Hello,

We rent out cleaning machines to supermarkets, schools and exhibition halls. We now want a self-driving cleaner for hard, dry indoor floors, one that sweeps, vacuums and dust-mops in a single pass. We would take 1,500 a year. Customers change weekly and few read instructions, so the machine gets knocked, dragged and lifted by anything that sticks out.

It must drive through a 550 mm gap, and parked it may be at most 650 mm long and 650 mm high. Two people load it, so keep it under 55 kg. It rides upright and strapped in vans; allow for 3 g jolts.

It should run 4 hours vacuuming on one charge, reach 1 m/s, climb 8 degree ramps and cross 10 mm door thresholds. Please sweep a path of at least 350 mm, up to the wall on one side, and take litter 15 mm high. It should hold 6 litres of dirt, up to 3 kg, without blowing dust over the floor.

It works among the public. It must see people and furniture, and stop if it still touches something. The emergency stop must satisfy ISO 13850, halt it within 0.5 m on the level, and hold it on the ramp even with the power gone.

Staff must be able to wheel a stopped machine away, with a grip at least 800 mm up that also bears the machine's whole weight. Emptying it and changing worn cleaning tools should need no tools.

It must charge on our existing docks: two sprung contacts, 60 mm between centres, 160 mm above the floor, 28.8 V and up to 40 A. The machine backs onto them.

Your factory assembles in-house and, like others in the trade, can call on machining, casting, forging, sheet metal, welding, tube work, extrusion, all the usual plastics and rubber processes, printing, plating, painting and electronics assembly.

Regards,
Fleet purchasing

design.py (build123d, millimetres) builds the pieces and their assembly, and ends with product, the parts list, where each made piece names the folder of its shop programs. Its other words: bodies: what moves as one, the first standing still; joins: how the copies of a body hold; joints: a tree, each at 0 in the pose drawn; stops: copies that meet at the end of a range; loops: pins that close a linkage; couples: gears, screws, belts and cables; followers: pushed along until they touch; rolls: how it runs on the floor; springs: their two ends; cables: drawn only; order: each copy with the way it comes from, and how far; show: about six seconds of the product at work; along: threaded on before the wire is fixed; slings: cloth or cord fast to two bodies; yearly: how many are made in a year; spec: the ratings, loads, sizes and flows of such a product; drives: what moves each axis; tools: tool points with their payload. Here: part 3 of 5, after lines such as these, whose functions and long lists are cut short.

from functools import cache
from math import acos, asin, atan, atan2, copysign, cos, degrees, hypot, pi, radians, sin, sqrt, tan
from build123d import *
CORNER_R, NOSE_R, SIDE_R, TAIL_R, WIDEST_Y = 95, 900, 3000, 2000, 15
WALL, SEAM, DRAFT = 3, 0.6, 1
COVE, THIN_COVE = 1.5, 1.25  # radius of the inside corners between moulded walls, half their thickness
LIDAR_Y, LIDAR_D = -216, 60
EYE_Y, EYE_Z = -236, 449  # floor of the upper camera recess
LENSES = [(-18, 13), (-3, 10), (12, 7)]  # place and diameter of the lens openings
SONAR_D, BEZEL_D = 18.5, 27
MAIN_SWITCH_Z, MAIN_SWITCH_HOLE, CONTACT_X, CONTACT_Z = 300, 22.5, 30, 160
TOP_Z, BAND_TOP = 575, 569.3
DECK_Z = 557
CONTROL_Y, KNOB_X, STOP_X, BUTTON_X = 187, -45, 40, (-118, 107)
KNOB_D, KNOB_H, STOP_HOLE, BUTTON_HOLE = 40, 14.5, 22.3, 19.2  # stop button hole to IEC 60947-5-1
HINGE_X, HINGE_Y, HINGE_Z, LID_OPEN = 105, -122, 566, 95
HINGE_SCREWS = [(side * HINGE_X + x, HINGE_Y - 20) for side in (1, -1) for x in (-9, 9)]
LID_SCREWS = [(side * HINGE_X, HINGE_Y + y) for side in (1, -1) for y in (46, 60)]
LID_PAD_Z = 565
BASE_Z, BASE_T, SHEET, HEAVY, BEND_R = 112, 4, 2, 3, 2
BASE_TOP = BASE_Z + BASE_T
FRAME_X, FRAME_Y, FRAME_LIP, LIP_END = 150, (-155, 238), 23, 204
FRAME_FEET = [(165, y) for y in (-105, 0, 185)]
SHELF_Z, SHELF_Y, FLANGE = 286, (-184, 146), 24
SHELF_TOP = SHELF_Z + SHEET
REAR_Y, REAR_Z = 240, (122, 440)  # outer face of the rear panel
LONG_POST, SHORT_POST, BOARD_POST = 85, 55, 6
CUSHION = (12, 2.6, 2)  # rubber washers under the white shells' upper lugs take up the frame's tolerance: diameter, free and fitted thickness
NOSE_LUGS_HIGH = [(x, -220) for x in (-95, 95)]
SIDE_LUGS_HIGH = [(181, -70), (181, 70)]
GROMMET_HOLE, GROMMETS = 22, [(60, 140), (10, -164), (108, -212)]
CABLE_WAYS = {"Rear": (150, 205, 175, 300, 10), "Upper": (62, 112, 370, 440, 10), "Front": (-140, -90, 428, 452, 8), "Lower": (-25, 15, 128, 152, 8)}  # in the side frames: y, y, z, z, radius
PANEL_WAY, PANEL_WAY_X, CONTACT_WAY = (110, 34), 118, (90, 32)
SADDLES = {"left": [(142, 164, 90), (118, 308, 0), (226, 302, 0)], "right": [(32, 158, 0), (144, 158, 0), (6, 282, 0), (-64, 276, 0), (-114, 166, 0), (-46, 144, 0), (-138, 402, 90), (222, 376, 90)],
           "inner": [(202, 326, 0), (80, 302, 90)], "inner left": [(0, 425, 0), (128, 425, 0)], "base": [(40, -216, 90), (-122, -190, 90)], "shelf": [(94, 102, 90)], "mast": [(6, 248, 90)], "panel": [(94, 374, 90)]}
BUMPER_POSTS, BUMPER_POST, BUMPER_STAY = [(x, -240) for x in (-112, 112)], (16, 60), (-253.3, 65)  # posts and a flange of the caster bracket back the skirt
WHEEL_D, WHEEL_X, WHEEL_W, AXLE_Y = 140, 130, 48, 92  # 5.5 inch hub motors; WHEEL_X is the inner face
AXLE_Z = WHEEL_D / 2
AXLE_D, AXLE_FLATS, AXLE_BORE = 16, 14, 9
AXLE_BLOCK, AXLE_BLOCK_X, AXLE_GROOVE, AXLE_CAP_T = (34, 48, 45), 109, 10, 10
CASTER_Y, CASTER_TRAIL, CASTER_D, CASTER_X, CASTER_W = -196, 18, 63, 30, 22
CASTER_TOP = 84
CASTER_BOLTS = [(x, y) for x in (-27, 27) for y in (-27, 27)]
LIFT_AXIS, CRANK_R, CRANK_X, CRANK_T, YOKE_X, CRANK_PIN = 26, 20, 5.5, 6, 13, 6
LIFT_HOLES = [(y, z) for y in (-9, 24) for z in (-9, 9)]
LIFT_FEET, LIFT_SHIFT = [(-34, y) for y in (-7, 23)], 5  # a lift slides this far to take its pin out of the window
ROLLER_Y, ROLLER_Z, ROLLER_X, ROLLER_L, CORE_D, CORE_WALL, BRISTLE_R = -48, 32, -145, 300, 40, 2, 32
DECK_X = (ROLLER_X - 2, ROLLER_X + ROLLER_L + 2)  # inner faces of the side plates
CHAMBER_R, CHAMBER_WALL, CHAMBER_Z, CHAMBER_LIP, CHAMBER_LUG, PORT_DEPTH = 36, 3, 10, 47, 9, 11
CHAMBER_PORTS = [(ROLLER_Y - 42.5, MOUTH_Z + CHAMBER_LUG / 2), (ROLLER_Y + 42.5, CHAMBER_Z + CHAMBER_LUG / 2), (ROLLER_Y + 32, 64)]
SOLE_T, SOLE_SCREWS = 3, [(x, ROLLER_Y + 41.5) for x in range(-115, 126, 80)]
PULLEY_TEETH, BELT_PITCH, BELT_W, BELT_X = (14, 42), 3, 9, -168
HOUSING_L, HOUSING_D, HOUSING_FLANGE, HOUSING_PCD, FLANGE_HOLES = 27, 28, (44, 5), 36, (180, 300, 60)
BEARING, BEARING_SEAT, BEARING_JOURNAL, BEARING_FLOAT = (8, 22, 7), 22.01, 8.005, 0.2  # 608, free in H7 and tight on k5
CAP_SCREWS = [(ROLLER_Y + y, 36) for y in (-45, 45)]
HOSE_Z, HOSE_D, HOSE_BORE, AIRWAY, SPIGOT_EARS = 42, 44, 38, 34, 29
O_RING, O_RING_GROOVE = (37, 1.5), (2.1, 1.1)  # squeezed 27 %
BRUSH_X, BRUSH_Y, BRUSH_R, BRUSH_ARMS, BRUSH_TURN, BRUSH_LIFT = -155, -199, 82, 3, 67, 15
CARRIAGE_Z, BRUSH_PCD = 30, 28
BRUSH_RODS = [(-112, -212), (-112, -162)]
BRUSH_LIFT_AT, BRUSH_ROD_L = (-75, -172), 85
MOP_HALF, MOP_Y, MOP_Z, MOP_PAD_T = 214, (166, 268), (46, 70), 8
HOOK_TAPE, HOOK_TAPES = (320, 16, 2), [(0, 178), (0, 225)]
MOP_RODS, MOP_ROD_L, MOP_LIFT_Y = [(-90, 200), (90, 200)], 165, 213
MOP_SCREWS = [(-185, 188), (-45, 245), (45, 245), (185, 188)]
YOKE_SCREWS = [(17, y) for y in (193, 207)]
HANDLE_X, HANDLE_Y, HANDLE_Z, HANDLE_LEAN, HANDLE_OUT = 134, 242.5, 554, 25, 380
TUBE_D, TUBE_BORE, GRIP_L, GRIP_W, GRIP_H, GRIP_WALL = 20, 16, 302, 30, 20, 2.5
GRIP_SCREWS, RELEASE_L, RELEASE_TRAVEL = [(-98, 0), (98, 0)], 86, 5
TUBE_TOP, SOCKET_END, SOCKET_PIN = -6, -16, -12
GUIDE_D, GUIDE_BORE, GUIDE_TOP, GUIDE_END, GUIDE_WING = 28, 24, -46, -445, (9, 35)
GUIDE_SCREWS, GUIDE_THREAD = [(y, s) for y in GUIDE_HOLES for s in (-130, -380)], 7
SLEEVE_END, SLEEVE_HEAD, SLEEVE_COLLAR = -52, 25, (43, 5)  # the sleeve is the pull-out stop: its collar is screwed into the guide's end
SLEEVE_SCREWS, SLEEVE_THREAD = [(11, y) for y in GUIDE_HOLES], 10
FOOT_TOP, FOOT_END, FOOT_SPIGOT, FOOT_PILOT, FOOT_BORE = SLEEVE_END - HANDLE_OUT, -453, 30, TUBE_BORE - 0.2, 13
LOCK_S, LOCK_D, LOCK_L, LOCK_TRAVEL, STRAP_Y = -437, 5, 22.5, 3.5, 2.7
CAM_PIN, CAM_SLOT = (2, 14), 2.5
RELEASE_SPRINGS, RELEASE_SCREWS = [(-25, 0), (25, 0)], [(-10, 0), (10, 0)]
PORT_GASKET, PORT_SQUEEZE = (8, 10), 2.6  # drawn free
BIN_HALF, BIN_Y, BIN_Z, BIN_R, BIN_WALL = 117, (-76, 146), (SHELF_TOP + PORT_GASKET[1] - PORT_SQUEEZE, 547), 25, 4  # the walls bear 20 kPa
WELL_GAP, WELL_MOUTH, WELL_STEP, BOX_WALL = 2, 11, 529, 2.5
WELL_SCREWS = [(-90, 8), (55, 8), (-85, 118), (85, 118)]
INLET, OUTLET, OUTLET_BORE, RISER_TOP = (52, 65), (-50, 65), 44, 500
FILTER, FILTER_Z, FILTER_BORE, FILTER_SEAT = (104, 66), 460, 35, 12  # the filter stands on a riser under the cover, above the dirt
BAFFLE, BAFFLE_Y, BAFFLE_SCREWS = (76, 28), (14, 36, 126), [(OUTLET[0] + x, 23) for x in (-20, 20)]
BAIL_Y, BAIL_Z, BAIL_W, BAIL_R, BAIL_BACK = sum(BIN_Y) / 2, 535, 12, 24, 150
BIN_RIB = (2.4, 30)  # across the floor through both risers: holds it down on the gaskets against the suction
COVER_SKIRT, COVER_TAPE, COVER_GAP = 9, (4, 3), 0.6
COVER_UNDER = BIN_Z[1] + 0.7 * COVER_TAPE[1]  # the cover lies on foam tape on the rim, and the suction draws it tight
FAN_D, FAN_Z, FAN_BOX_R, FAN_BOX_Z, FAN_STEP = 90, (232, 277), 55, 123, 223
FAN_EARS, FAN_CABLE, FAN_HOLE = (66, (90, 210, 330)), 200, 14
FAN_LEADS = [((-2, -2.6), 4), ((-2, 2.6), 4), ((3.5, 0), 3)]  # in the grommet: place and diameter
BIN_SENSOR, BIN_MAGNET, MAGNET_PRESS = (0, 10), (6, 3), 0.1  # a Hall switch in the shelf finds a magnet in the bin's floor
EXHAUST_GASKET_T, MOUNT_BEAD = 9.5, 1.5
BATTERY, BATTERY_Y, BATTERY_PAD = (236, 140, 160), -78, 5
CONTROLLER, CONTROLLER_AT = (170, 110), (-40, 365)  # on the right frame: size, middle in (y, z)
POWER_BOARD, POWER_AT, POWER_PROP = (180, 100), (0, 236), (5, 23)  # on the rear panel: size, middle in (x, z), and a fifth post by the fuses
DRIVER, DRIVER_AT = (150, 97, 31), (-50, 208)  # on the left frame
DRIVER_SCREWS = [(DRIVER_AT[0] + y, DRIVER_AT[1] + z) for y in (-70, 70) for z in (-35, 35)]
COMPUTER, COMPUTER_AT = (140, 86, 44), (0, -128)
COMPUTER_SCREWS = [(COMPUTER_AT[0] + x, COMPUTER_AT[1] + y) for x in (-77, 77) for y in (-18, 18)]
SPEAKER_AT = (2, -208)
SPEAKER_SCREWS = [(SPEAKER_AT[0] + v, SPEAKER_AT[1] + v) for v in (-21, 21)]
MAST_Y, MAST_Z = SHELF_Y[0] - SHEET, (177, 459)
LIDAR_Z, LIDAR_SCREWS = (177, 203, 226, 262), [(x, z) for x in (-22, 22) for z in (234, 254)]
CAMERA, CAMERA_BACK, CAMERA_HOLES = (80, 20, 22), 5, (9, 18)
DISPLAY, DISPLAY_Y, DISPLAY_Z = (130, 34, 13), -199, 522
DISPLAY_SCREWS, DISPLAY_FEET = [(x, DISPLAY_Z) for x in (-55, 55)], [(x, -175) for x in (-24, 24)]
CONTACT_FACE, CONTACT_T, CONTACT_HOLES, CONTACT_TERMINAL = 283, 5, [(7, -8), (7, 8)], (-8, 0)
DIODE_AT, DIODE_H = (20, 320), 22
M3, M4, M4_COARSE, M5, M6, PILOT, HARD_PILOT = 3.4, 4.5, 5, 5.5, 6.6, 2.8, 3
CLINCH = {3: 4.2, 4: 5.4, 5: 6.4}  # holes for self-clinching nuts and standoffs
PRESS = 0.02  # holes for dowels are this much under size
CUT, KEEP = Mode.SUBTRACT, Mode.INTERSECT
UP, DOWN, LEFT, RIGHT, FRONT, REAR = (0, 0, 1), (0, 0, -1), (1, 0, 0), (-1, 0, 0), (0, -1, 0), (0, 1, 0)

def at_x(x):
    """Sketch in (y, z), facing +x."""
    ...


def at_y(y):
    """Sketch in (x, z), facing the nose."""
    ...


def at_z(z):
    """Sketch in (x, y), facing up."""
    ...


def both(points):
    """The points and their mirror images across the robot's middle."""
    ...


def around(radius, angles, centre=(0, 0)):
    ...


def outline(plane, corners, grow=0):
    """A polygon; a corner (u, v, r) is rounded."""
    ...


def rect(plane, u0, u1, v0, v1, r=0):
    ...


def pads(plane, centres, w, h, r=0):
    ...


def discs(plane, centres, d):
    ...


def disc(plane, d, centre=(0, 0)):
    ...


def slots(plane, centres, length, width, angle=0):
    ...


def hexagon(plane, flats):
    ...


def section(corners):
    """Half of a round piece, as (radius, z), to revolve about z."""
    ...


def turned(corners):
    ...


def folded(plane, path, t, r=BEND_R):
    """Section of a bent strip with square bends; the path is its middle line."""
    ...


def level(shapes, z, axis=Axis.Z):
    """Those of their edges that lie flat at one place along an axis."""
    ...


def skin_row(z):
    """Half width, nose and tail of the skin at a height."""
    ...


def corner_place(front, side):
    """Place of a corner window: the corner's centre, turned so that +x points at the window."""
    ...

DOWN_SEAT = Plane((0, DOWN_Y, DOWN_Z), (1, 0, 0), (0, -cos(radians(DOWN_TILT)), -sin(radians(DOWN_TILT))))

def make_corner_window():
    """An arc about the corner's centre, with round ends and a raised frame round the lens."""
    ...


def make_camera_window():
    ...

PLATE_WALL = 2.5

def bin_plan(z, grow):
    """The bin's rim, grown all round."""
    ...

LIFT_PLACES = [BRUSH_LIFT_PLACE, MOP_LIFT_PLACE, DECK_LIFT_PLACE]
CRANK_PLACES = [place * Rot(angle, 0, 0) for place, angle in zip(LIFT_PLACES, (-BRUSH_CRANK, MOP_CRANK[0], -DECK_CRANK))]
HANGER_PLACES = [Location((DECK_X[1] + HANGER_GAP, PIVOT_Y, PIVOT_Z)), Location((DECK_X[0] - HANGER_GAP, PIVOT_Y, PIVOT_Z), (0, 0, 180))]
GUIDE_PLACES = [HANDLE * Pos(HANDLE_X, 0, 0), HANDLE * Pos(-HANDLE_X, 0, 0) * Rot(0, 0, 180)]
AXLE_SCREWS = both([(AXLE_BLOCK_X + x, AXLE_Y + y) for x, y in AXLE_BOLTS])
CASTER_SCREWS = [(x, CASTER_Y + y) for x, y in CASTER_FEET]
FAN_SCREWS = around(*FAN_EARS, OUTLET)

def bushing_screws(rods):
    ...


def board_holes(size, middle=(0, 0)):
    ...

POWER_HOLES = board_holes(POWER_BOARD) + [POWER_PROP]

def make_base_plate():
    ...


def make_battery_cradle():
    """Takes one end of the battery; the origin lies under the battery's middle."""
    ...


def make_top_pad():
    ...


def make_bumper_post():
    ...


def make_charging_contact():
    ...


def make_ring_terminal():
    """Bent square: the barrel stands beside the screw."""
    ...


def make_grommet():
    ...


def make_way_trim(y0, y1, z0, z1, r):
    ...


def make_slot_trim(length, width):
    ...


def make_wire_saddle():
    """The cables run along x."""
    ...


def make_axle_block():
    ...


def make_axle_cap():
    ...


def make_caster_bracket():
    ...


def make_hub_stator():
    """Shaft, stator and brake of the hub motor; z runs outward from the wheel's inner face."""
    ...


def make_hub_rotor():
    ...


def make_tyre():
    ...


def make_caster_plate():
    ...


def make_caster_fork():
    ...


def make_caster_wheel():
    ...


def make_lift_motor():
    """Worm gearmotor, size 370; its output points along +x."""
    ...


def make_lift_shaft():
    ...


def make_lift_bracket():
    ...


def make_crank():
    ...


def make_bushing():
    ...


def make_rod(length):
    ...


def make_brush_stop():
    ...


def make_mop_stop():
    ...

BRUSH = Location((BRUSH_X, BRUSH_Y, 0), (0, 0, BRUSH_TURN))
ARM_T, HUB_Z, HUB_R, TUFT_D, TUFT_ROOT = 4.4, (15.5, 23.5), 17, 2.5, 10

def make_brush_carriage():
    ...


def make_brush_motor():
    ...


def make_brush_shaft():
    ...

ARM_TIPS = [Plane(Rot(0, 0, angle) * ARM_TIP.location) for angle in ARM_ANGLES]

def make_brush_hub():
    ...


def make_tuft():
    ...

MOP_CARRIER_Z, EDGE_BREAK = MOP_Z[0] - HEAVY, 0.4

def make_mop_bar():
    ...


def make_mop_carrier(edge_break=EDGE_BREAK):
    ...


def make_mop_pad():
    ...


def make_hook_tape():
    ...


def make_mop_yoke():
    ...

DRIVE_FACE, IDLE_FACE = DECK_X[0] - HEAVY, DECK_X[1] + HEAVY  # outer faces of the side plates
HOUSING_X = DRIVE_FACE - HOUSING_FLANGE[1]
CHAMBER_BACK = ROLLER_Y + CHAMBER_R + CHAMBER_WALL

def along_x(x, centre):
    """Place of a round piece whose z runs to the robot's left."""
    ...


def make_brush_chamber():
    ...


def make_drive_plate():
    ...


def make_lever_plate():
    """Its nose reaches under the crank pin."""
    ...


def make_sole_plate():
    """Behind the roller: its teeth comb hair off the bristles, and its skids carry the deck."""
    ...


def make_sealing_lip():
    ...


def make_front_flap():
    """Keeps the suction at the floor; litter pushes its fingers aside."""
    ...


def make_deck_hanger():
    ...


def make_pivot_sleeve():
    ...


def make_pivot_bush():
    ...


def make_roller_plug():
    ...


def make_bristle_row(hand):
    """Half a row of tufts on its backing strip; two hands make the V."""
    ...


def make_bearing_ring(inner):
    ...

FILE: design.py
# ---------------------------------------------------------------- air path

SPIGOT_L = 22


def make_hose_spigot():
    root, tip = HOSE_BORE / 2 + 0.2, WALL + SPIGOT_L
    with BuildPart() as spigot:
        extrude(pads(at_z(0), [(0, 0)], 2 * SPIGOT_EARS + 10, HOSE_D, 12), WALL)
        revolve(section([(0, 0), (root + 2, 0), (root + 2, WALL), (root, WALL, COVE), (root - SPIGOT_L * tan(radians(0.6)), tip), (0, tip)]), Axis.Z)
        extrude(disc(at_z(0), AIRWAY), tip, taper=0.6, mode=CUT)
        extrude(discs(at_z(0), [(-SPIGOT_EARS, 0), (SPIGOT_EARS, 0)], M3), WALL, mode=CUT)
        revolve(rect(Plane.XZ, O_RING[0] / 2, O_RING[0] / 2 + O_RING_GROOVE[0], 0, O_RING_GROOVE[1]), Axis.Z, mode=CUT)
        fillet(level(spigot, O_RING_GROOVE[1]), 0.3)
    return spigot.part


def make_o_ring():
    bore, cord = O_RING
    with BuildPart() as ring:
        Torus((bore + cord) / 2, cord / 2)
    return ring.part


HOSE_START, HOSE_TOP, HOSE_BEND = CHAMBER_BACK + WALL + 3, SHELF_Z - WALL - 3, 45


def make_hose():
    x, y = INLET
    knee = HOSE_Z + HOSE_BEND
    with BuildPart() as hose:
        for d, mode in ((HOSE_D - 2, Mode.ADD), (HOSE_BORE + 0.3, CUT)):
            extrude(disc(at_y(HOSE_START), d, (x, HOSE_Z)), HOSE_START - y + HOSE_BEND, mode=mode)
            revolve(disc(at_y(y - HOSE_BEND), d, (x, HOSE_Z)), Axis((x, y - HOSE_BEND, knee), LEFT), 90, mode=mode)
            extrude(disc(at_z(knee), d, INLET), HOSE_TOP - knee, mode=mode)
        with Locations(*[(x, y, z) for z in range(knee + 5, HOSE_TOP - 22, 10)]):
            Torus(HOSE_D / 2 - 1.2, 1.2)
    return hose.part


def make_hose_clip():
    r = HOSE_D / 2 - 1
    with BuildPart() as clip:
        revolve(rect(Plane.XZ, r - 0.02, r + 0.7, -4, 4), Axis.Z)
        extrude(rect(at_z(-4), r + 0.3, r + 6, -7, 7, 2), 8)
    return clip.part


def bin_narrowing(z):
    return (BIN_Z[1] - z) * tan(radians(DRAFT))


def well_body(inset):
    """The well's outside, or a surface so far inside it."""
    top, floor, step = DECK_Z - WALL, SHELF_TOP + inset * WALL / BOX_WALL, WELL_STEP - BOX_WALL + inset
    with BuildPart() as body:
        loft([bin_plan(z, WELL_GAP + BOX_WALL - inset - bin_narrowing(z)) for z in (floor, WELL_STEP + 1)], ruled=True)
        loft([bin_plan(z, WELL_MOUTH + BOX_WALL - inset - (top - z) * tan(radians(DRAFT))) for z in (step, top)], ruled=True)
        ledge = body.faces().filter_by(Plane.XY).sort_by(Axis.Z)[1]
        fillet(ledge.inner_wires().edges(), THIN_COVE + inset)
        fillet(level(body, floor) + ledge.outer_wire().edges(), THIN_COVE + BOX_WALL - inset)
    return body.part


def make_bin_well():
    floor, gasket = SHELF_TOP + WALL, 2 * PORT_GASKET[0] + 3
    with BuildPart() as well:
        add(well_body(0))
        add(well_body(BOX_WALL), mode=CUT)
        extrude(pads(at_z(floor), both([(100, BAIL_Y)]), 2, 140), BIN_Z[0] - floor, taper=DRAFT)  # the bin stands on these
        for points, d in (([INLET], AIRWAY + gasket), ([OUTLET], OUTLET_BORE + gasket), (WELL_SCREWS, M4), ([BIN_SENSOR], 17), (FAN_SCREWS, 9.5)):
            extrude(discs(at_z(SHELF_TOP), points, d), WALL, mode=CUT)
        extrude(slots(at_z(SHELF_TOP), [INLET], 2 * SPIGOT_EARS + 8, 8), WALL, mode=CUT)
    return well.part


def port_gasket(bore):
    """A ring of soft foam from the shelf to the bin, narrow enough for the bin's weight and the suction to squeeze it."""
    width, height = PORT_GASKET
    return make_sleeve(bore + 2 + 2 * width, bore + 2, height)


def make_inlet_gasket():
    return port_gasket(AIRWAY)


def make_outlet_gasket():
    return port_gasket(OUTLET_BORE)


def bin_body(inset):
    """The bin's outside with the bores of its two risers, or a surface so far inside it."""
    floor, shoulder = BIN_Z[0], FILTER_Z - BIN_WALL
    with BuildPart() as body:
        loft([bin_plan(z, -inset - bin_narrowing(z)) for z in (floor + inset, BIN_Z[1])], ruled=True)
        fillet(body.edges().group_by(Axis.Z)[0], 6 - inset)
        extrude(disc(at_z(floor), AIRWAY + 2 + 2 * inset, INLET), RISER_TOP - floor, taper=0.6, mode=CUT)
        extrude(disc(at_z(floor), OUTLET_BORE + 2 * inset, OUTLET), shoulder + inset - floor, taper=0.6, mode=CUT)
        extrude(disc(at_z(shoulder), FILTER_BORE + 2 * inset, OUTLET), BIN_WALL + FILTER_SEAT, taper=0.6, mode=CUT)
    return body.part


def bin_moulding():
    floor, (thick, height), (d, depth) = at_z(BIN_Z[0] + BIN_WALL / 2), BIN_RIB, BIN_MAGNET
    with BuildPart() as tub:
        add(bin_body(0))
        with BuildPart(mode=CUT):
            add(bin_body(BIN_WALL))
            extrude(pads(floor, [(0, INLET[1])], 2 * BIN_HALF, thick), BIN_WALL / 2 + height, taper=0.6, mode=CUT)
        extrude(disc(floor, 2 * d, BIN_SENSOR), BIN_WALL, taper=DRAFT)
        extrude(disc(at_z(BIN_Z[0]), d - MAGNET_PRESS, BIN_SENSOR), depth, mode=CUT)
    return tub.part


def make_dust_bin():
    with BuildPart() as tub:
        add(bin_moulding())
        extrude(disc(at_x(0), 5, (BAIL_Y, BAIL_Z)), 2 * BIN_HALF, both=True, mode=CUT)
    return tub.part


def make_bin_cover():
    rim, skirt = COVER_UNDER, -BIN_WALL - COVER_GAP
    with BuildPart() as cover:
        extrude(bin_plan(rim, 0.5), WALL)
        extrude(bin_plan(rim, skirt), -COVER_SKIRT, taper=0.6)
        extrude(bin_plan(rim, skirt - 2), -COVER_SKIRT, taper=-0.6, mode=CUT)
        extrude(pads(at_z(rim), [(0, BAIL_Y + y) for y in (-35, 35)], 2 * (BIN_HALF + skirt - 1), 1.8), -20, taper=0.6)  # ribs against the suction
        extrude(pads(at_z(rim), both([(38, BAIL_Y)]), 1.8, BIN_Y[1] - BIN_Y[0] + 2 * (skirt - 1)), -20, taper=0.6)
        extrude(pads(at_z(rim + WALL), [(0, BAIL_Y)], 90, 2.2), 14, taper=DRAFT)  # finger grip
    return cover.part


def make_cover_gasket():
    """Foam tape under the cover's edge, drawn free."""
    width, thick = COVER_TAPE
    with BuildPart() as gasket:
        extrude(bin_plan(COVER_UNDER, 0), -thick)
        extrude(bin_plan(COVER_UNDER, -width), -thick, mode=CUT)
    return gasket.part


BAIL_X = BIN_HALF + 1


def make_bin_handle():
    leg, back = BAIL_X + HEAVY / 2, BAIL_BACK + HEAVY / 2
    with BuildPart() as bail:
        extrude(folded(at_z(BAIL_Z), [(-leg, BAIL_Y), (-leg, back), (leg, back), (leg, BAIL_Y)], HEAVY, BAIL_R), BAIL_W / 2, both=True)
        for x in (BAIL_X, -BAIL_X - HEAVY):
            extrude(disc(at_x(x), BAIL_W, (BAIL_Y, BAIL_Z)), HEAVY)
        extrude(rect(at_y(back), -35, 35, BAIL_Z - 4, BAIL_Z + 32, 8), HEAVY / 2, both=True)  # finger tab
        extrude(disc(at_x(0), 5.5, (BAIL_Y, BAIL_Z)), 2 * BIN_HALF, both=True, mode=CUT)
    return bail.part


def make_filter():
    (d, height), cap, pleat, pleats = FILTER, 5, 22, 60
    with BuildPart() as cartridge:
        with BuildSketch(at_z(cap)):
            Polygon(*[around(d / 2 - pleat * (k % 2), [k * 180 / pleats])[0] for k in range(2 * pleats)], align=None)
        extrude(amount=height - 2 * cap)
        extrude(disc(at_z(0), d + 1), cap)
        extrude(disc(at_z(height), d + 1), -cap)
        extrude(disc(at_z(cap), d - 2 * pleat - 2), height - 2 * cap, mode=CUT)
        extrude(disc(at_z(0), FILTER_BORE + 2 * BIN_WALL - 0.8), cap, mode=CUT)
    return cartridge.part


def make_sleeve(outside, bore, length):
    with BuildPart() as sleeve:
        revolve(rect(Plane.XZ, bore / 2, outside / 2, 0, length), Axis.Z)
    return sleeve.part


def fan_box_body(inset):
    taper, r = tan(radians(DRAFT)), FAN_BOX_R + BOX_WALL - inset
    step, blend = FAN_STEP - BOX_WALL + inset, THIN_COVE + BOX_WALL - inset
    with BuildPart() as body:
        revolve(section([(0, FAN_BOX_Z + inset), (r - 9 - taper * (step - FAN_BOX_Z - inset), FAN_BOX_Z + inset, blend), (r - 9, step, THIN_COVE), (r - taper * (FAN_STEP - step), step, blend),
                         (r + taper * (SHELF_Z - FAN_STEP), SHELF_Z), (0, SHELF_Z)]), Axis.Z)
    return body.part


def fan_box_moulding():
    with BuildPart() as box:
        add(fan_box_body(0))
        for angle in FAN_EARS[1]:
            extrude(slots(at_z(SHELF_Z), around(FAN_EARS[0] - 8, [angle]), 28, 14, angle), -WALL)
        add(fan_box_body(BOX_WALL), mode=CUT)
        extrude(discs(at_z(SHELF_Z), around(*FAN_EARS), M4), -WALL, mode=CUT)
        extrude(slots(at_z(FAN_BOX_Z), [(0, y) for y in (-20, -8, 8, 20)], 50, 8), BOX_WALL, mode=CUT)
    return box.part


def make_fan_box():
    with BuildPart() as box:
        add(fan_box_moulding())
        extrude(disc(at_y(0), FAN_HOLE, (0, FAN_CABLE)), -FAN_BOX_R - 5, mode=CUT)
    return box.part


def make_fan_mount():
    seat = FAN_Z[0] - FAN_STEP
    with BuildPart() as mount:
        revolve(section([(36, 0), (38, 0), (38.8, -MOUNT_BEAD), (39.2, -MOUNT_BEAD), (40, 0), (FAN_BOX_R - 0.1, 0, COVE), (FAN_BOX_R - 0.1, seat + 7),
                         (FAN_D / 2 - 0.3, seat + 7), (FAN_D / 2 - 0.3, seat), (36, seat)]), Axis.Z)  # the upper mount's bead seals on the shelf
    return mount.part


def make_fan_grommet():
    """z = 0 on the outside of the fan box."""
    r = FAN_HOLE / 2
    with BuildPart() as grommet:
        revolve(section([(0, -5), (r, -5), (r + 1.5, -3.4), (r, -3.4), (r, 0), (r + 2, 0), (r + 2, 1.5), (0, 1.5)]), Axis.Z)
        for centre, d in FAN_LEADS:
            extrude(disc(at_z(0), d + 0.2, centre), 5, both=True, mode=CUT)
    return grommet.part


def make_fan_case():
    low, high, r = *FAN_Z, FAN_D / 2
    with BuildPart() as case:
        revolve(section([(0, low - 56), (24, low - 56, 3), (24, low), (r, low), (r, high), (18, high), (18, high - 2), (r - 2, high - 2), (r - 2, low + 3), (4.05, low + 3), (4.05, low - 20), (0, low - 20)]), Axis.Z)
        extrude(discs(at_z(low), around(30, range(0, 360, 30)), 11), 3, mode=CUT)
    return case.part


def make_impeller():
    low, high = FAN_Z
    with BuildPart() as impeller:
        revolve(section([(0, low - 19.9), (4, low - 19.9), (4, high - 20), (36, high - 20), (36, high - 18), (6, high - 18), (4, high - 10), (0, high - 10)]), Axis.Z)
        with BuildSketch(at_z(high - 18)):
            with PolarLocations(24, 9):
                Rectangle(22, 1, rotation=35)
        extrude(amount=13)
    return impeller.part


def make_exhaust_gasket():
    return make_sleeve(84, 66, EXHAUST_GASKET_T)


def make_exhaust_baffle():
    (width, depth), (front, wall, rear) = BAFFLE, BAFFLE_Y
    top, floor = BASE_Z - SHEET / 2, BASE_Z - depth + SHEET / 2
    with BuildPart() as baffle:
        extrude(folded(at_x(OUTLET[0]), [(front, top), (wall, top), (wall, floor), (rear, floor)], SHEET), width / 2, both=True)
        extrude(discs(at_z(BASE_Z), BAFFLE_SCREWS, M4), -SHEET, mode=CUT)
    return baffle.part


# ---------------------------------------------------------------- handle

GRIP_IN = GRIP_H / 2 - GRIP_WALL
BAR_Z, BAR_T, STRAP_T, STRAP_W, STRAP_SCREW = -4, 3, 1.5, 9.6, -4.5
CAM_X = LOCK_TRAVEL / 2  # the cam pin, when locked
LOCK_TIP = GUIDE_BORE / 2 + LOCK_TRAVEL - 0.9  # the pin is clear of the guide before the release has run out


def grip_body(way, inset):
    """The upper or the lower half of the grip, at a depth under the surface."""
    with BuildPart() as body:
        extrude(pads(at_z(0), [(0, 0)], GRIP_L - 2 * inset, GRIP_W - 2 * inset, 13 - inset), way * (GRIP_H / 2 - inset), taper=2)
        fillet(body.edges().group_by(Axis.Z)[-1 if way > 0 else 0], 3 - inset)
    return body.part


def make_upper_grip():
    with BuildPart() as grip:
        add(grip_body(1, 0))
        add(grip_body(1, GRIP_WALL), mode=CUT)
        extrude(discs(at_z(0), GRIP_SCREWS, 7), GRIP_IN, taper=-DRAFT)
        extrude(discs(at_z(0), GRIP_SCREWS, HARD_PILOT), GRIP_IN + 0.5, mode=CUT)
        extrude(pads(at_z(GRIP_IN), both([(60, 0)]), 1.6, GRIP_W - 4), BAR_Z + BAR_T + RELEASE_TRAVEL - GRIP_IN)  # stops for the release
        extrude(discs(at_z(GRIP_IN), RELEASE_SPRINGS, 3), -2)
    return grip.part


def lower_grip_moulding():
    sockets, floor = both([(HANDLE_X, 0)]), -GRIP_H / 2
    with BuildPart() as grip:
        add(grip_body(-1, 0))
        add(grip_body(-1, GRIP_WALL), mode=CUT)
        extrude(discs(at_z(floor), sockets, TUBE_D + 5), SOCKET_END - floor, taper=DRAFT)
        extrude(discs(at_z(-GRIP_IN), sockets, TUBE_D + 4), TUBE_TOP + GRIP_IN, taper=DRAFT)
        extrude(discs(at_z(TUBE_TOP), sockets, TUBE_D + 0.28), SOCKET_END - TUBE_TOP, taper=-0.6, mode=CUT)
        extrude(discs(at_z(-GRIP_IN), GRIP_SCREWS, 11.5), GRIP_IN, taper=DRAFT)
        extrude(discs(at_z(floor), GRIP_SCREWS, 7.4), -floor - GRIP_WALL, taper=DRAFT, mode=CUT)
        extrude(discs(at_z(0), GRIP_SCREWS, 3.9), -GRIP_WALL, mode=CUT)
        extrude(pads(at_z(floor), [(0, 0)], RELEASE_L + 1, 15, 5.5), GRIP_WALL, mode=CUT)
    return grip.part


def make_lower_grip():
    with BuildPart() as grip:
        add(lower_grip_moulding())
        extrude(disc(at_x(0), 3, (0, SOCKET_PIN)), GRIP_L, both=True, mode=CUT)
    return grip.part


RELEASE_FACE = -GRIP_H / 2 - RELEASE_TRAVEL
STRAP_SCREWS = [(HANDLE_X, STRAP_SCREW), (-HANDLE_X, -STRAP_SCREW)]


def release_button(inset):
    with BuildPart() as body:
        extrude(pads(at_z(BAR_Z), [(0, 0)], RELEASE_L - 2 * inset, 14.2 - 2 * inset, 5 - inset), RELEASE_FACE + inset - BAR_Z, taper=DRAFT)
        if inset:
            fillet(level(body, RELEASE_FACE + inset), inset / 2)
    return body.part


def make_release_button():
    face = at_z(BAR_Z)
    with BuildPart() as button:
        add(release_button(0))
        extrude(pads(face, [(0, 0)], RELEASE_L + 6, 20, 5), -2)
        fillet(button.edges(Select.NEW), 1)
        extrude(pads(face, [(0, y) for y in (-9, 9)], RELEASE_L - 10, 1.4), -GRIP_IN - BAR_Z, taper=DRAFT)
        add(release_button(2), mode=CUT)
        extrude(discs(face, RELEASE_SCREWS, 6.5), SPRING_Z - BAR_Z, taper=-DRAFT)
        extrude(discs(face, RELEASE_SCREWS, PILOT), SPRING_Z - BAR_Z, taper=0.5, mode=CUT)
    return button.part


def make_release_bar():
    """A steel flat inside the grip, from the button to both straps."""
    face = at_z(BAR_Z)
    with BuildPart() as bar:
        extrude(pads(face, [(0, 0)], 2 * HANDLE_X + 12, 20, 5), BAR_T)
        for points, d in ((GRIP_SCREWS, 12.4), (STRAP_SCREWS, M3), (RELEASE_SPRINGS, SPRING["outer"] + 1.5), (RELEASE_SCREWS, 3.9)):
            extrude(discs(face, points, d), BAR_T, mode=CUT)
    return bar.part


def make_handle_tube():
    with BuildPart() as tube:
        revolve(rect(Plane.XZ, TUBE_BORE / 2, TUBE_D / 2, FOOT_TOP, TUBE_TOP), Axis.Z)
        extrude(discs(at_x(0), [(0, SOCKET_PIN), (0, FOOT_TOP + FOOT_SPIGOT / 2)], 3 - PRESS), TUBE_D, both=True, mode=CUT)
    return tube.part


FOOT_D = GUIDE_BORE - 0.4


def make_tube_foot():
    r, spigot, top = FOOT_D / 2, FOOT_PILOT / 2, FOOT_TOP + FOOT_SPIGOT
    with BuildPart() as foot:
        revolve(section([(FOOT_BORE / 2, FOOT_END), (r - 0.5, FOOT_END), (r, FOOT_END + 0.5), (r, FOOT_TOP), (spigot, FOOT_TOP), (spigot, top - 0.5), (spigot - 0.5, top), (FOOT_BORE / 2, top)]), Axis.Z)
        extrude(disc(at_x(0), 3, (0, FOOT_TOP + FOOT_SPIGOT / 2)), r, both=True, mode=CUT)
        extrude(disc(at_x(0), LOCK_D + 0.1, (0, LOCK_S)), r, both=True, mode=CUT)
        extrude(slots(at_y(0), [(0, LOCK_S)], LOCK_TRAVEL + CAM_SLOT, CAM_SLOT), -r, mode=CUT)
        extrude(disc(at_y(0), 3, (CAM_X, LOCK_S)), r, mode=CUT)  # for the anvil, when the cam pin is pressed in
    return foot.part


def make_lock_pin():
    with BuildPart() as pin:
        extrude(disc(at_z(LOCK_TIP), LOCK_D - 0.05), -LOCK_L)
        chamfer(pin.edges().group_by(Axis.Z)[-1], 0.5)
        extrude(disc(at_y(0), CAM_PIN[0] - PRESS, (0, CAM_X)), LOCK_D, both=True, mode=CUT)
    return pin.part


def make_release_strap():
    """Runs down inside a tube; its slanted slot draws the lock pin back."""
    middle, top = STRAP_Y + STRAP_T / 2, BAR_Z - STRAP_T / 2
    with BuildPart() as strap:
        extrude(folded(at_x(0), [(middle, LOCK_S - 10), (middle, top), (-9, top)], STRAP_T), STRAP_W / 2, both=True)
        chamfer(strap.edges().filter_by(Axis.Z).group_by(Axis.Y)[0], 1.5)  # passes the grip's socket
        extrude(disc(at_z(BAR_Z), CLINCH[3], (0, STRAP_SCREW)), -STRAP_T, mode=CUT)
        extrude(slots(at_y(middle), [(0, LOCK_S - RELEASE_TRAVEL / 2)], hypot(LOCK_TRAVEL, RELEASE_TRAVEL) + 2.8, 2.25, degrees(atan2(RELEASE_TRAVEL, LOCK_TRAVEL))), STRAP_T, both=True, mode=CUT)
    return strap.part


GUIDE_FACE = FRAME_X - HANDLE_X


def guide_section(plane):
    with BuildSketch(plane) as sketch:
        Circle(GUIDE_D / 2)
        with Locations((GUIDE_FACE - GUIDE_WING[0] / 2, 0)):
            RectangleRounded(*GUIDE_WING, 1)
        Circle(GUIDE_BORE / 2, mode=CUT)
    return sketch.sketch


def make_handle_guide():
    face = at_x(GUIDE_FACE)
    with BuildPart() as guide:
        extrude(guide_section(at_z(GUIDE_END)), GUIDE_TOP - GUIDE_END)
        extrude(discs(face, GUIDE_SCREWS, 4), -GUIDE_THREAD, mode=CUT)
        extrude(discs(at_z(GUIDE_TOP), SLEEVE_SCREWS, 4), -SLEEVE_THREAD, mode=CUT)
        extrude(discs(face, [(0, LOCK_S), (0, LOCK_S + HANDLE_OUT)], LOCK_D + 0.3), -6, mode=CUT)
    return guide.part


SLEEVE_D, SLEEVE_BORE, SLEEVE_SEAT = GUIDE_BORE - 0.1, TUBE_D + 0.3, GUIDE_TOP + SLEEVE_COLLAR[1]


def make_guide_sleeve():
    bore, spigot, collar, head, lead = SLEEVE_BORE / 2, SLEEVE_D / 2, SLEEVE_COLLAR[0] / 2, SLEEVE_HEAD / 2, 0.5
    with BuildPart() as sleeve:
        revolve(section([(bore, SLEEVE_END), (spigot - lead, SLEEVE_END), (spigot, SLEEVE_END + lead), (spigot, GUIDE_TOP), (collar, GUIDE_TOP), (collar, SLEEVE_SEAT),
                         (head, SLEEVE_SEAT), (head, SOCKET_END), (bore, SOCKET_END)]), Axis.Z)
        extrude(discs(at_z(GUIDE_TOP), SLEEVE_SCREWS, M4), SLEEVE_COLLAR[1], mode=CUT)
    return sleeve.part


# ---------------------------------------------------------------- controls

KNOB_Z, KNOB_HOLLOW, KNOB_SHAFT, KNOB_BORE, KNOB_SCREW = TOP_Z + 0.5, (18, 4), 6, 12, 8
KNOB_MARK = around(KNOB_D / 2 - 6, [45])[0]


def make_knob():
    r, (hollow, depth) = KNOB_D / 2, KNOB_HOLLOW
    with BuildPart() as knob:
        revolve(section([(hollow / 2, 0), (r, 0), (r, KNOB_H - 1.5), (r - 1.5, KNOB_H), (0, KNOB_H), (0, KNOB_BORE), (KNOB_SHAFT / 2, KNOB_BORE), (KNOB_SHAFT / 2, depth), (hollow / 2, depth)]), Axis.Z)
        extrude(disc(at_y(0), 4, (0, KNOB_SCREW)), -r, mode=CUT)  # set screw
        extrude(disc(at_z(KNOB_H), 2, KNOB_MARK), -0.5, mode=CUT)  # index mark
    return knob.part


def make_mode_switch():
    return turned([(0, -20), (12, -20), (12, -PLATE_WALL), (5, -PLATE_WALL), (5, 4), (3.03, 4), (3.03, -8), (0, -8)])


def make_mode_shaft():
    with BuildPart() as shaft:
        extrude(disc(at_z(-7.95), 5.98), 19.9)
        extrude(rect(at_z(5), -3, 3, 2, 4), 8, mode=CUT)
    return shaft.part


def make_stop_switch():
    return turned([(0, -46), (10.5, -46), (10.5, -14), (11, -14), (11, 0.6), (14.5, 0.6), (14.5, 3.5, 1), (10.1, 3.5), (10.1, -6), (0, -6)])


STOP_TRAVEL = 3


def make_stop_mushroom():
    return turned([(0, -2.5), (10, -2.5), (10, 3.5 + STOP_TRAVEL), (16, 3.5 + STOP_TRAVEL), (16, 11.3, 2.5), (0, 12)])


def make_push_button():
    return turned([(0, -30), (9, -30), (9, -14), (9.5, -14), (9.5, 0), (11, 0), (11, 1.2), (8.2, 3.4), (7.4, 3.4), (7.4, 2.8), (7, 2.8), (7, 4, 0.5), (0, 4.3)])


def make_main_switch():
    return turned([(0, -34), (10.5, -34), (10.5, -14), (11, -14), (11, 0), (14, 0), (13, 1.5), (0, 1.5)])


def make_nut(d, flats, height):
    with BuildPart() as nut:
        extrude(hexagon(at_z(0), flats), height)
        extrude(disc(at_z(0), d), height, mode=CUT)
    return nut.part


def make_hinge_base():
    """z = 0 on the hinge's axis, which runs along x."""
    deck = DECK_Z - HINGE_Z
    with BuildPart() as base:
        extrude(rect(at_z(deck), -15, 15, -26, -11, 2), 2)
        for x in (6.1, -10.1):
            extrude(outline(at_x(x), [(-14, deck), (4, deck), (4, 4, 3.9), (-4, 4, 3.9), (-14, deck + 2)]), 4)
        extrude(disc(at_x(0), 4), 7, both=True)
        extrude(discs(at_z(deck), [(x - HINGE_X, y - HINGE_Y) for x, y in HINGE_SCREWS[:2]], 3.9), 2, mode=CUT)
    return base.part


def make_hinge_arm():
    pad, sweep = LID_PAD_Z - HINGE_Z, LID_OPEN + 5
    with BuildPart() as arm:
        extrude(disc(at_x(0), 8), 6, both=True)
        extrude(slots(at_x(0), around(18, [-sweep]), 40, 4, -sweep), 6, both=True)
        revolve(rect(Plane.XY.rotated((-sweep, 0, 0)), -6, 6, 34, 38), Axis.X, sweep - 3)
        extrude(rect(at_z(pad), -6, 6, 34, 66), -2)
        extrude(disc(at_x(0), 4.04), 6, both=True, mode=CUT)
        extrude(discs(at_z(pad), [(0, y - HINGE_Y) for _, y in LID_SCREWS[:2]], 3.9), -2, mode=CUT)
    return arm.part


# ---------------------------------------------------------------- bought electrics and sensors

def make_battery():
    length, width, height = BATTERY
    with BuildPart() as battery:
        extrude(pads(at_z(0), [(0, 0)], length, width, 8), height)
        chamfer(battery.edges().group_by(Axis.Z)[0], 4)  # leads it into the cradles
        extrude(pads(at_z(height), [(0, 0)], 110, 70, 8), -32, mode=CUT)  # sunk carrying handle
        extrude(pads(at_z(height), [(0, 0)], 110, 18), -8)
        extrude(pads(at_y(width / 2), [(96, z) for z in (70, 100, 130)], 28, 16, 2), -12)  # signal, charge and load sockets
    return battery.part


def finned(size, ears, holes):
    """A box with a flange and cooling fins, standing on z = 0."""
    length, width, height = size
    with BuildPart() as unit:
        extrude(pads(at_z(0), [(0, 0)], length + 2 * ears, width, 3), 2)
        extrude(pads(at_z(0), [(0, 0)], length, width), height)
        extrude(pads(at_z(height), [(x, 0) for x in range(-50, 51, 10)], 6, width), -7, mode=CUT)
        extrude(discs(at_z(0), holes, M4), 2, mode=CUT)
    return unit.part


def make_computer():
    return finned(COMPUTER, 13, [(x - COMPUTER_AT[0], y - COMPUTER_AT[1]) for x, y in COMPUTER_SCREWS])


def make_wheel_driver():
    return finned((DRIVER[0] - 22, *DRIVER[1:]), 11, [(y - DRIVER_AT[0], z - DRIVER_AT[1]) for y, z in DRIVER_SCREWS])


def eared(size, holes, d):
    """A small case on a plate with screw holes."""
    with BuildPart() as unit:
        extrude(pads(at_z(0), [(0, 0)], *size[:2], 3), size[2])
        extrude(slots(at_z(0), [(0, 0)], 2 * holes + 10, 10), 2)
        extrude(discs(at_z(0), [(-holes, 0), (holes, 0)], d), 2, mode=CUT)
    return unit.part


def make_air_switch():
    return eared((28, 28, 20), 19, M4)


def make_magnetic_sensor():
    return eared((30, 18, 12), 20, M4)


def make_charge_relay():
    return eared((44, 32, 40), 28, M4)


def make_charge_diode():
    return eared((44, 32, DIODE_H), 28, M4)


def make_speaker():
    with BuildPart() as speaker:
        extrude(pads(at_z(0), [(0, 0)], 52, 52, 5), 2)
        revolve(section([(0, 2), (23, 2), (15, 13), (15, 22), (0, 22)]), Axis.Z)
        revolve(section([(0, 0), (20, 0), (6, 8), (0, 6)]), Axis.Z, mode=CUT)
        extrude(discs(at_z(0), [(x - SPEAKER_AT[0], y - SPEAKER_AT[1]) for x, y in SPEAKER_SCREWS], M3), 2, mode=CUT)
    return speaker.part


def make_lidar_body():
    _, optic, neck, top = LIDAR_Z
    with BuildPart() as body:
        extrude(disc(at_z(optic), LIDAR_D), neck - optic)
        extrude(pads(at_z(neck), [(0, 0)], LIDAR_D, LIDAR_D, 4), top - neck)
        extrude(discs(at_y(LIDAR_D / 2), LIDAR_SCREWS, 3), 7, mode=CUT)
    return body.part


def make_lidar_optic():
    low, high = LIDAR_Z[:2]
    return turned([(0, low), (LIDAR_D / 2 - 2, low, 3), (LIDAR_D / 2, high), (0, high)])

def make_depth_camera():
    """Looks along +z from z = 0."""
    length, height, depth = CAMERA
    with BuildPart() as camera:
        extrude(pads(at_z(0), [(0, 0)], length, height, 3), -depth)
        for u, d in LENSES:
            extrude(disc(at_z(0), d - 3, (u, 0)), 1, taper=30)
        for way in (1, -1):
            extrude(discs(at_x(way * length / 2), [(0, -z) for z in CAMERA_HOLES], 3), -way * 7, mode=CUT)
    return camera.part


def make_sonar():
    r = SONAR_D / 2
    return turned([(0, -18), (r - 1, -18), (r + 0.8, -10.4), (r + 0.8, -9.6), (r, -9.6), (r, 0), (r + 1, 0), (r + 0.6, 0.8), (r - 1.2, 0.8), (r - 1.2, 0.2), (r - 1.8, 0.2), (r - 1.8, 0.8), (0, 0.8)])


def make_laser_sensor():
    """Sits on the back of a corner window, about the same centre."""
    with BuildPart() as sensor:
        extrude(rect(at_z(-3.2), CORNER_R - 8, CORNER_R + 3, -5, 5), 6.4)
        Cylinder(CORNER_R + 0.15, 10, mode=KEEP)
    return sensor.part


def make_bin_sensor():
    return turned([(0, -26), (3.6, -26), (3.6, -20), (4, -20), (4, 5), (0, 5)])


def make_magnet(d, height):
    return turned([(0, 0), (d / 2, 0), (d / 2, height), (0, height)])


def make_display():
    length, height, depth = DISPLAY
    with BuildPart() as display:
        extrude(pads(at_z(0), [(0, 0)], length, height), depth)
        extrude(pads(at_z(depth), [(x, 0) for x in (-32, 0, 32)], 1, height), -1, mode=CUT)
        extrude(discs(at_z(0), [(x, 0) for x, _ in DISPLAY_SCREWS], 3), 7, mode=CUT)
    return display.part


def make_antenna():
    with BuildPart() as antenna:
        extrude(pads(at_z(0), [(0, 0)], 14, 80, 2), 0.6)
    return antenna.part


# ---------------------------------------------------------------- standard parts

BUTTON_HEADS, CAP_HEADS = {3: (5.7, 1.65), 4: (7.6, 2.2), 5: (9.5, 2.75), 6: (10.5, 3.3)}, {4: (7, 4), 6: (10, 6)}
SUNK_HEAD = (6.72, 1.86)  # M3


@cache
def button_screw(d, length):
    """ISO 7380."""
    head, height = BUTTON_HEADS[d]
    with BuildPart() as screw:
        revolve(section([(0, -length), (0.38 * d, -length), (d / 2, 0.12 * d - length), (d / 2, 0), (head / 2, 0), (head / 2, 0.15 * height), (0.4 * head, 0.6 * height), (0.23 * head, height), (0, height)]), Axis.Z)
        extrude(hexagon(at_z(height), 0.6 * d), -0.6 * height, mode=CUT)
    return screw.part


@cache
def cap_screw(d, length):
    """ISO 4762."""
    head, height = CAP_HEADS[d]
    with BuildPart() as screw:
        revolve(section([(0, -length), (0.4 * d, -length), (d / 2, 0.1 * d - length), (d / 2, 0), (head / 2, 0), (head / 2, 0.9 * height), (0.45 * head, height), (0, height)]), Axis.Z)
        extrude(hexagon(at_z(height), d - 1), -0.55 * height, mode=CUT)
    return screw.part


@cache
def sunk_screw(length):
    """ISO 10642 M3."""
    head, height = SUNK_HEAD
    with BuildPart() as screw:
        revolve(section([(0, -length), (1.2, -length), (1.5, 0.3 - length), (1.5, -height), (head / 2, 0), (0, 0)]), Axis.Z)
        extrude(hexagon(at_z(0), 2), -1.1, mode=CUT)
    return screw.part


@cache
def tapping_screw(length):
    return turned([(0, -length), (0.35, -length), (1.75, 2.8 - length), (1.75, 0), (3.3, 0), (3.3, 1.7), (2.25, 2.9), (0, 2.9)])


@cache
def set_screw(d, length):
    return turned([(0, -length), (0.38 * d, -length), (d / 2, 0.12 * d - length), (d / 2, 0), (d / 4, 0), (d / 4, -d / 2), (0, -d / 2)])


@cache
def dowel(d, length):
    return turned([(0, 0), (0.4 * d, 0), (d / 2, 0.1 * d), (d / 2, length - 0.1 * d), (0.4 * d, length), (0, length)])


@cache
def post(d, length):
    """Hexagon spacer, male at its foot and female at its head."""
    with BuildPart() as spacer:
        extrude(hexagon(at_z(0), 2 * d - 1), length)
        extrude(disc(at_z(0), d), -d)
        extrude(disc(at_z(length), d), -min(10, length - 0.8), mode=CUT)
    return spacer.part


@cache
def clinch_nut(d):
    body, height = {3: (6.3, 1.5), 4: (7.9, 2), 5: (8.7, 2)}[d]
    return turned([(d / 2, -0.9), (CLINCH[d] / 2, -0.9), (CLINCH[d] / 2, 0), (body / 2, 0), (body / 2, height), (d / 2, height)])


def make_lock_nut():
    """ISO 7040 M5."""
    with BuildPart() as nut:
        extrude(hexagon(at_z(0), 8), 4.7)
        extrude(disc(at_z(4.7), 7.5), 1.5, taper=20)
        extrude(disc(at_z(0), 5), 6.2, mode=CUT)
    return nut.part


def make_thumb_screw():
    return turned([(0, -8), (1.5, -8), (2, -7.5), (2, 0), (4, 0), (4, 6), (8, 6), (8, 9.5, 0.5), (0, 9.5)])


def make_hub_screw():
    """Knurled for the hand, with a head flat enough to clear thresholds."""
    return turned([(0, -10), (1.5, -10), (2, -9.5), (2, 0), (8, 0), (8, 3, 0.5), (0, 3)])


def make_rivet():
    grip = BIN_WALL + HEAVY + 1.5
    return turned([(0, -grip - 3), (2.6, -grip - 2.3), (4.35, -grip), (2.5, -grip), (2.5, 0), (4.35, 0), (2.6, 2.3), (0, 3)])


# ---------------------------------------------------------------- assembly

FLIP = Rot(180, 0, 0)


def on(plane, points, way=1):
    """Places on a plane, with z along its normal or against it."""
    return [plane.location * Pos(*point) * (FLIP if way < 0 else Location()) for point in points]


def outside(x, points):
    """Places on the planes at +x and -x, facing outward."""
    return on(at_x(x), points) + on(at_x(-x), points, -1)


def inside(x, points):
    """The same, facing inward."""
    return on(at_x(x), points, -1) + on(at_x(-x), points)


def within(frames, places):
    return [frame * place for frame in frames for place in places]


WHEELS = [Location((side * WHEEL_X, AXLE_Y, AXLE_Z), (0, side * 90, 0)) for side in (1, -1)]
CASTER = Pos(0, CASTER_Y, 0)
CASTER_AXLE = (CASTER_Y - CASTER_TRAIL, CASTER_D / 2)
INNER_BEARING = HOUSING_X + HOUSING_L
ROLLER_ENDS = (ROLLER_X + 23.8, ROLLER_X + ROLLER_L)  # outer faces of the two plugs
BEARING_X = (HOUSING_X, INNER_BEARING - BEARING[2], IDLE_FACE + 1)
ROWS = range(0, 360, 90)
BELT_MIDDLE = BELT_X + BELT_W / 2
CORNERS = [corner_place(front, side) for front in (True, False) for side in (1, -1)]
WINDOW_PLACES = [on(at_y(EYE_Y), [(0, EYE_Z)])[0], DOWN_SEAT.location]
HINGES = [Pos(side * HINGE_X, HINGE_Y, HINGE_Z) for side in (1, -1)]
KNOB, STOP, BUTTONS = Pos(KNOB_X, CONTROL_Y, TOP_Z), Pos(STOP_X, CONTROL_Y, TOP_Z), [Pos(x, CONTROL_Y, TOP_Z) for x in BUTTON_X]
SWITCH_TILT = degrees(atan((skin_row(MAIN_SWITCH_Z - 10)[2] - skin_row(MAIN_SWITCH_Z + 10)[2]) / 20))
MAIN_SWITCH = Location((0, skin_row(MAIN_SWITCH_Z)[2], MAIN_SWITCH_Z), (SWITCH_TILT - 90, 0, 0))
CONTROLLER_PLACE = Plane((-FRAME_X - SHEET - BOARD_POST, *CONTROLLER_AT), FRONT, RIGHT).location
POWER_PLACE = Plane((POWER_AT[0], REAR_Y + BOARD_POST, POWER_AT[1]), RIGHT, REAR).location
BOARD_HOLES = [place * Pos(*hole) for place, holes in ((CONTROLLER_PLACE, board_holes(CONTROLLER)), (POWER_PLACE, POWER_HOLES)) for hole in holes]
MAGNET_Z = BASE_Z - SHORT_POST
SPRING_Z, SPRING = RELEASE_FACE + 2, dict(outer=8, wire=0.7, coils=8, free=27)
LOCKS = [place * Location((0, 0, LOCK_S), (0, 90, 0)) for place in GUIDE_PLACES]
SPIGOTS = on(at_y(CHAMBER_BACK), [(INLET[0], HOSE_Z)], -1) + on(at_z(SHELF_Z), [INLET], -1)
FAN_WALL = FAN_BOX_R + BOX_WALL - 9 - (FAN_STEP - BOX_WALL - FAN_CABLE - FAN_HOLE) * tan(radians(DRAFT))
TERMINAL_Y, TRAY_TOP = CONTACT_FACE - CONTACT_T, SHELF_TOP + SHEET
SADDLE_FACES = {"left": ("Left frame-1", at_x(FRAME_X + SHEET), 1), "right": ("Right frame-1", at_x(-FRAME_X - SHEET), -1), "inner": ("Right frame-1", at_x(-FRAME_X), 1), "inner left": ("Left frame-1", at_x(FRAME_X), -1), "base": ("Base plate-1", at_z(BASE_TOP), 1),
                "shelf": ("Shelf-1", at_z(SHELF_Z), -1), "mast": ("Sensor mast-1", at_y(MAST_Y + SHEET), -1), "panel": ("Rear panel-1", at_y(REAR_Y), -1)}
SADDLE_PLACES = [(sheet, on(plane, [(u, v)], way)[0] * Rot(0, 0, turn)) for face, (sheet, plane, way) in SADDLE_FACES.items() for u, v, turn in SADDLES[face]]
SHELL_LUGS_HIGH, LEGEND_T = NOSE_LUGS_HIGH + both(SIDE_LUGS_HIGH), 0.6


def make_release_spring():
    return make_sleeve(SPRING["outer"], SPRING["outer"] - 2 * SPRING["wire"], GRIP_IN - SPRING_Z)


if __name__ == "__main__":
    axle_block, axle_cap, stator, rotor, tyre, caster_wheel = make_axle_block(), make_axle_cap(), make_hub_stator(), make_hub_rotor(), make_tyre(), make_caster_wheel()
    lift_motor, lift_shaft, lift_bracket, crank, bushing, tuft = make_lift_motor(), make_lift_shaft(), make_lift_bracket(), make_crank(), make_bushing(), make_tuft()
    hanger, pivot_bush, pivot_sleeve, plug, thumb_screw = make_deck_hanger(), make_pivot_bush(), make_pivot_sleeve(), make_roller_plug(), make_thumb_screw()
    inner_ring, outer_ring, right_row, left_row = make_bearing_ring(True), make_bearing_ring(False), make_bristle_row(-1), make_bristle_row(1)
    spigot, clip, fan_mount, rivet, nylon_washer = make_hose_spigot(), make_hose_clip(), make_fan_mount(), make_rivet(), make_sleeve(10, 5.3, 1)
    guide, guide_sleeve, tube, foot, lock_pin, strap, spring = make_handle_guide(), make_guide_sleeve(), make_handle_tube(), make_tube_foot(), make_lock_pin(), make_release_strap(), make_release_spring()
    corner_window, camera_window, camera, sonar, laser, antenna = make_corner_window(), make_camera_window(), make_depth_camera(), make_sonar(), make_laser_sensor(), make_antenna()
    hinge_base, hinge_arm, button, button_nut, big_nut = make_hinge_base(), make_hinge_arm(), make_push_button(), make_nut(19, 22, 3), make_nut(22, 26, 4)
    grommet, contact, magnet, brush_rod, mop_rod = make_grommet(), make_charging_contact(), make_magnet(10, 3), make_rod(BRUSH_ROD_L), make_rod(MOP_ROD_L)
    cradle, top_pad, bumper_post, hook_tape, o_ring, lock_nut = make_battery_cradle(), make_top_pad(), make_bumper_post(), make_hook_tape(), make_o_ring(), make_lock_nut()
    standoff, terminal = make_sleeve(CLINCH[3], 3, SHEET + BOARD_POST), make_ring_terminal()
    brush_stop, mop_stop, cushion = make_brush_stop(), make_mop_stop(), make_sleeve(CUSHION[0], 4.3, CUSHION[1])
    saddle, way_trims, panel_trim = make_wire_saddle(), {name: make_way_trim(*way) for name, way in CABLE_WAYS.items()}, make_slot_trim(*PANEL_WAY)
    assembly = Compound(children=[
        make_base_plate(),  # Base plate-1
        *[place * grommet for place in on(at_z(BASE_Z), GROMMETS)],  # Grommet
        *[place * clinch_nut(5) for place in on(at_z(BASE_TOP), CASTER_SCREWS) + on(at_z(BASE_Z), both(FRAME_FEET), -1)],  # Base nut
        *[Pos(side * AXLE_BLOCK_X, AXLE_Y, BASE_Z - AXLE_BLOCK[2]) * axle_block for side in (1, -1)],  # Axle block
        *[Pos(side * AXLE_BLOCK_X, AXLE_Y, AXLE_Z - AXLE_FLATS / 2 - AXLE_CAP_T) * axle_cap for side in (1, -1)],  # Axle cap
        *[place * cap_screw(6, 16) for place in on(at_z(BASE_TOP), AXLE_SCREWS)],  # Axle block screw
        *[place * cap_screw(6, 25) for place in on(at_z(AXLE_Z - AXLE_FLATS / 2 - AXLE_CAP_T), AXLE_SCREWS, -1)],  # Axle cap screw
        *[place * stator for place in WHEELS],  # Hub stator
        *[place * rotor for place in WHEELS],  # Hub rotor
        *[place * tyre for place in WHEELS],  # Tyre
        CASTER * make_caster_bracket(),  # Caster bracket-1
        CASTER * make_caster_plate(),  # Caster plate-1
        CASTER * make_caster_fork(),  # Caster fork-1
        *[along_x(x, CASTER_AXLE) * caster_wheel for x in (CASTER_X, -CASTER_X)],  # Caster wheel
        *[CASTER * place * button_screw(5, 8) for place in on(at_z(CASTER_TOP + HEAVY), CASTER_BOLTS)],  # Caster screw
        *[place * button_screw(5, 10) for place in on(at_z(BASE_Z - HEAVY), CASTER_SCREWS, -1)],  # Caster foot screw
        *[place * bumper_post for place in on(at_z(BASE_Z), BUMPER_POSTS, -1)],  # Bumper post
        *[place * button_screw(6, 16) for place in on(at_z(BASE_TOP), BUMPER_POSTS)],  # Bumper post screw

        *[place * lift_bracket for place in LIFT_PLACES],  # Lift bracket
        *[place * lift_motor for place in LIFT_PLACES],  # Lift motor
        *[place * lift_shaft for place in CRANK_PLACES],  # Lift shaft
        *[place * crank for place in CRANK_PLACES],  # Crank
        *[place * set_screw(3, 4) for place in within(CRANK_PLACES, on(at_y(-6.5), [(CRANK_X + CRANK_T / 2, 0)]))],  # Crank set screw
        *[place * dowel(CRANK_PIN, 12) for place in within(CRANK_PLACES, on(at_x(CRANK_X), [(CRANK_R, 0)]))],  # Crank pin
        *[place * button_screw(3, 8) for place in within(LIFT_PLACES, on(at_x(SHEET), LIFT_HOLES))],  # Lift motor screw
        *[place * button_screw(4, 6) for place in within(LIFT_PLACES, on(at_z(SHEET - LIFT_AXIS), LIFT_FEET))],  # Lift foot screw
        *[place * bushing for place in within(on(at_z(BASE_Z), BRUSH_RODS, -1), [Rot(0, 0, 90)])],  # Linear bushing
        *[place * bushing for place in on(at_z(BASE_TOP), MOP_RODS)],  # Mop bushing
        *[place * cap_screw(4, 10) for place in on(at_z(BASE_Z - 6), bushing_screws(BRUSH_RODS), -1) + on(at_z(BASE_TOP + 6), bushing_screws(MOP_RODS))],  # Bushing screw

        make_brush_carriage(),  # Brush carriage-1
        *[place * brush_rod for place in on(at_z(CARRIAGE_Z + HEAVY), BRUSH_RODS)],  # Brush rod
        *[place * brush_stop for place in on(at_z(CARRIAGE_Z + HEAVY), BRUSH_RODS)],  # Brush stop
        *[place * button_screw(5, 12) for place in on(at_z(CARRIAGE_Z), BRUSH_RODS, -1) + on(at_z(MOP_CARRIER_Z), MOP_RODS, -1)],  # Rod screw
        Pos(BRUSH_X, BRUSH_Y, CARRIAGE_Z + HEAVY) * make_brush_motor(),  # Brush motor-1
        *[place * button_screw(3, 8) for place in on(at_z(CARRIAGE_Z), around(BRUSH_PCD / 2, (0, 120, 240), (BRUSH_X, BRUSH_Y)), -1)],  # Brush motor screw
        BRUSH * make_brush_shaft(),  # Brush shaft-1
        BRUSH * make_brush_hub(),  # Brush hub-1
        *[BRUSH * tip.location * tuft for tip in ARM_TIPS],  # Bristle tuft
        BRUSH * Pos(0, 0, HUB_Z[0]) * FLIP * make_hub_screw(),  # Hub screw-1

        make_mop_carrier(),  # Mop carrier-1
        make_mop_bar(),  # Mop bar-1
        make_mop_pad(),  # Mop pad-1
        *[place * hook_tape for place in on(at_z(MOP_CARRIER_Z), HOOK_TAPES)],  # Hook tape
        make_mop_yoke(),  # Mop yoke-1
        *[place * clinch_nut(4) for place in on(at_z(MOP_Z[0] + HEAVY), YOKE_SCREWS)],  # Yoke nut
        *[place * mop_rod for place in on(at_z(MOP_Z[0]), MOP_RODS)],  # Mop rod
        *[place * mop_stop for place in on(at_z(MOP_Z[0]), MOP_RODS)],  # Mop stop
        *[place * button_screw(4, 8) for place in on(at_z(MOP_CARRIER_Z), YOKE_SCREWS, -1)],  # Yoke screw
        *[place * tapping_screw(13) for place in on(at_z(MOP_CARRIER_Z), MOP_SCREWS, -1)],  # Mop screw

        make_brush_chamber(),  # Brush chamber-1
        make_drive_plate(),  # Drive plate-1
        make_lever_plate(),  # Lever plate-1
        *[place * clinch_nut(4) for place in on(at_x(DECK_X[1]), CAP_SCREWS, -1)],  # Cap nut
        *[place * button_screw(4, 10) for place in on(at_x(DRIVE_FACE), CHAMBER_PORTS, -1) + on(at_x(IDLE_FACE), CHAMBER_PORTS)],  # Chamber screw
        make_sole_plate(),  # Sole plate-1
        *[place * sunk_screw(10) for place in on(at_z(CHAMBER_Z - SOLE_T), SOLE_SCREWS, -1)],  # Sole screw
        make_sealing_lip(),  # Sealing lip-1
        make_front_flap(),  # Front flap-1
        *[place * hanger for place in HANGER_PLACES],  # Deck hanger
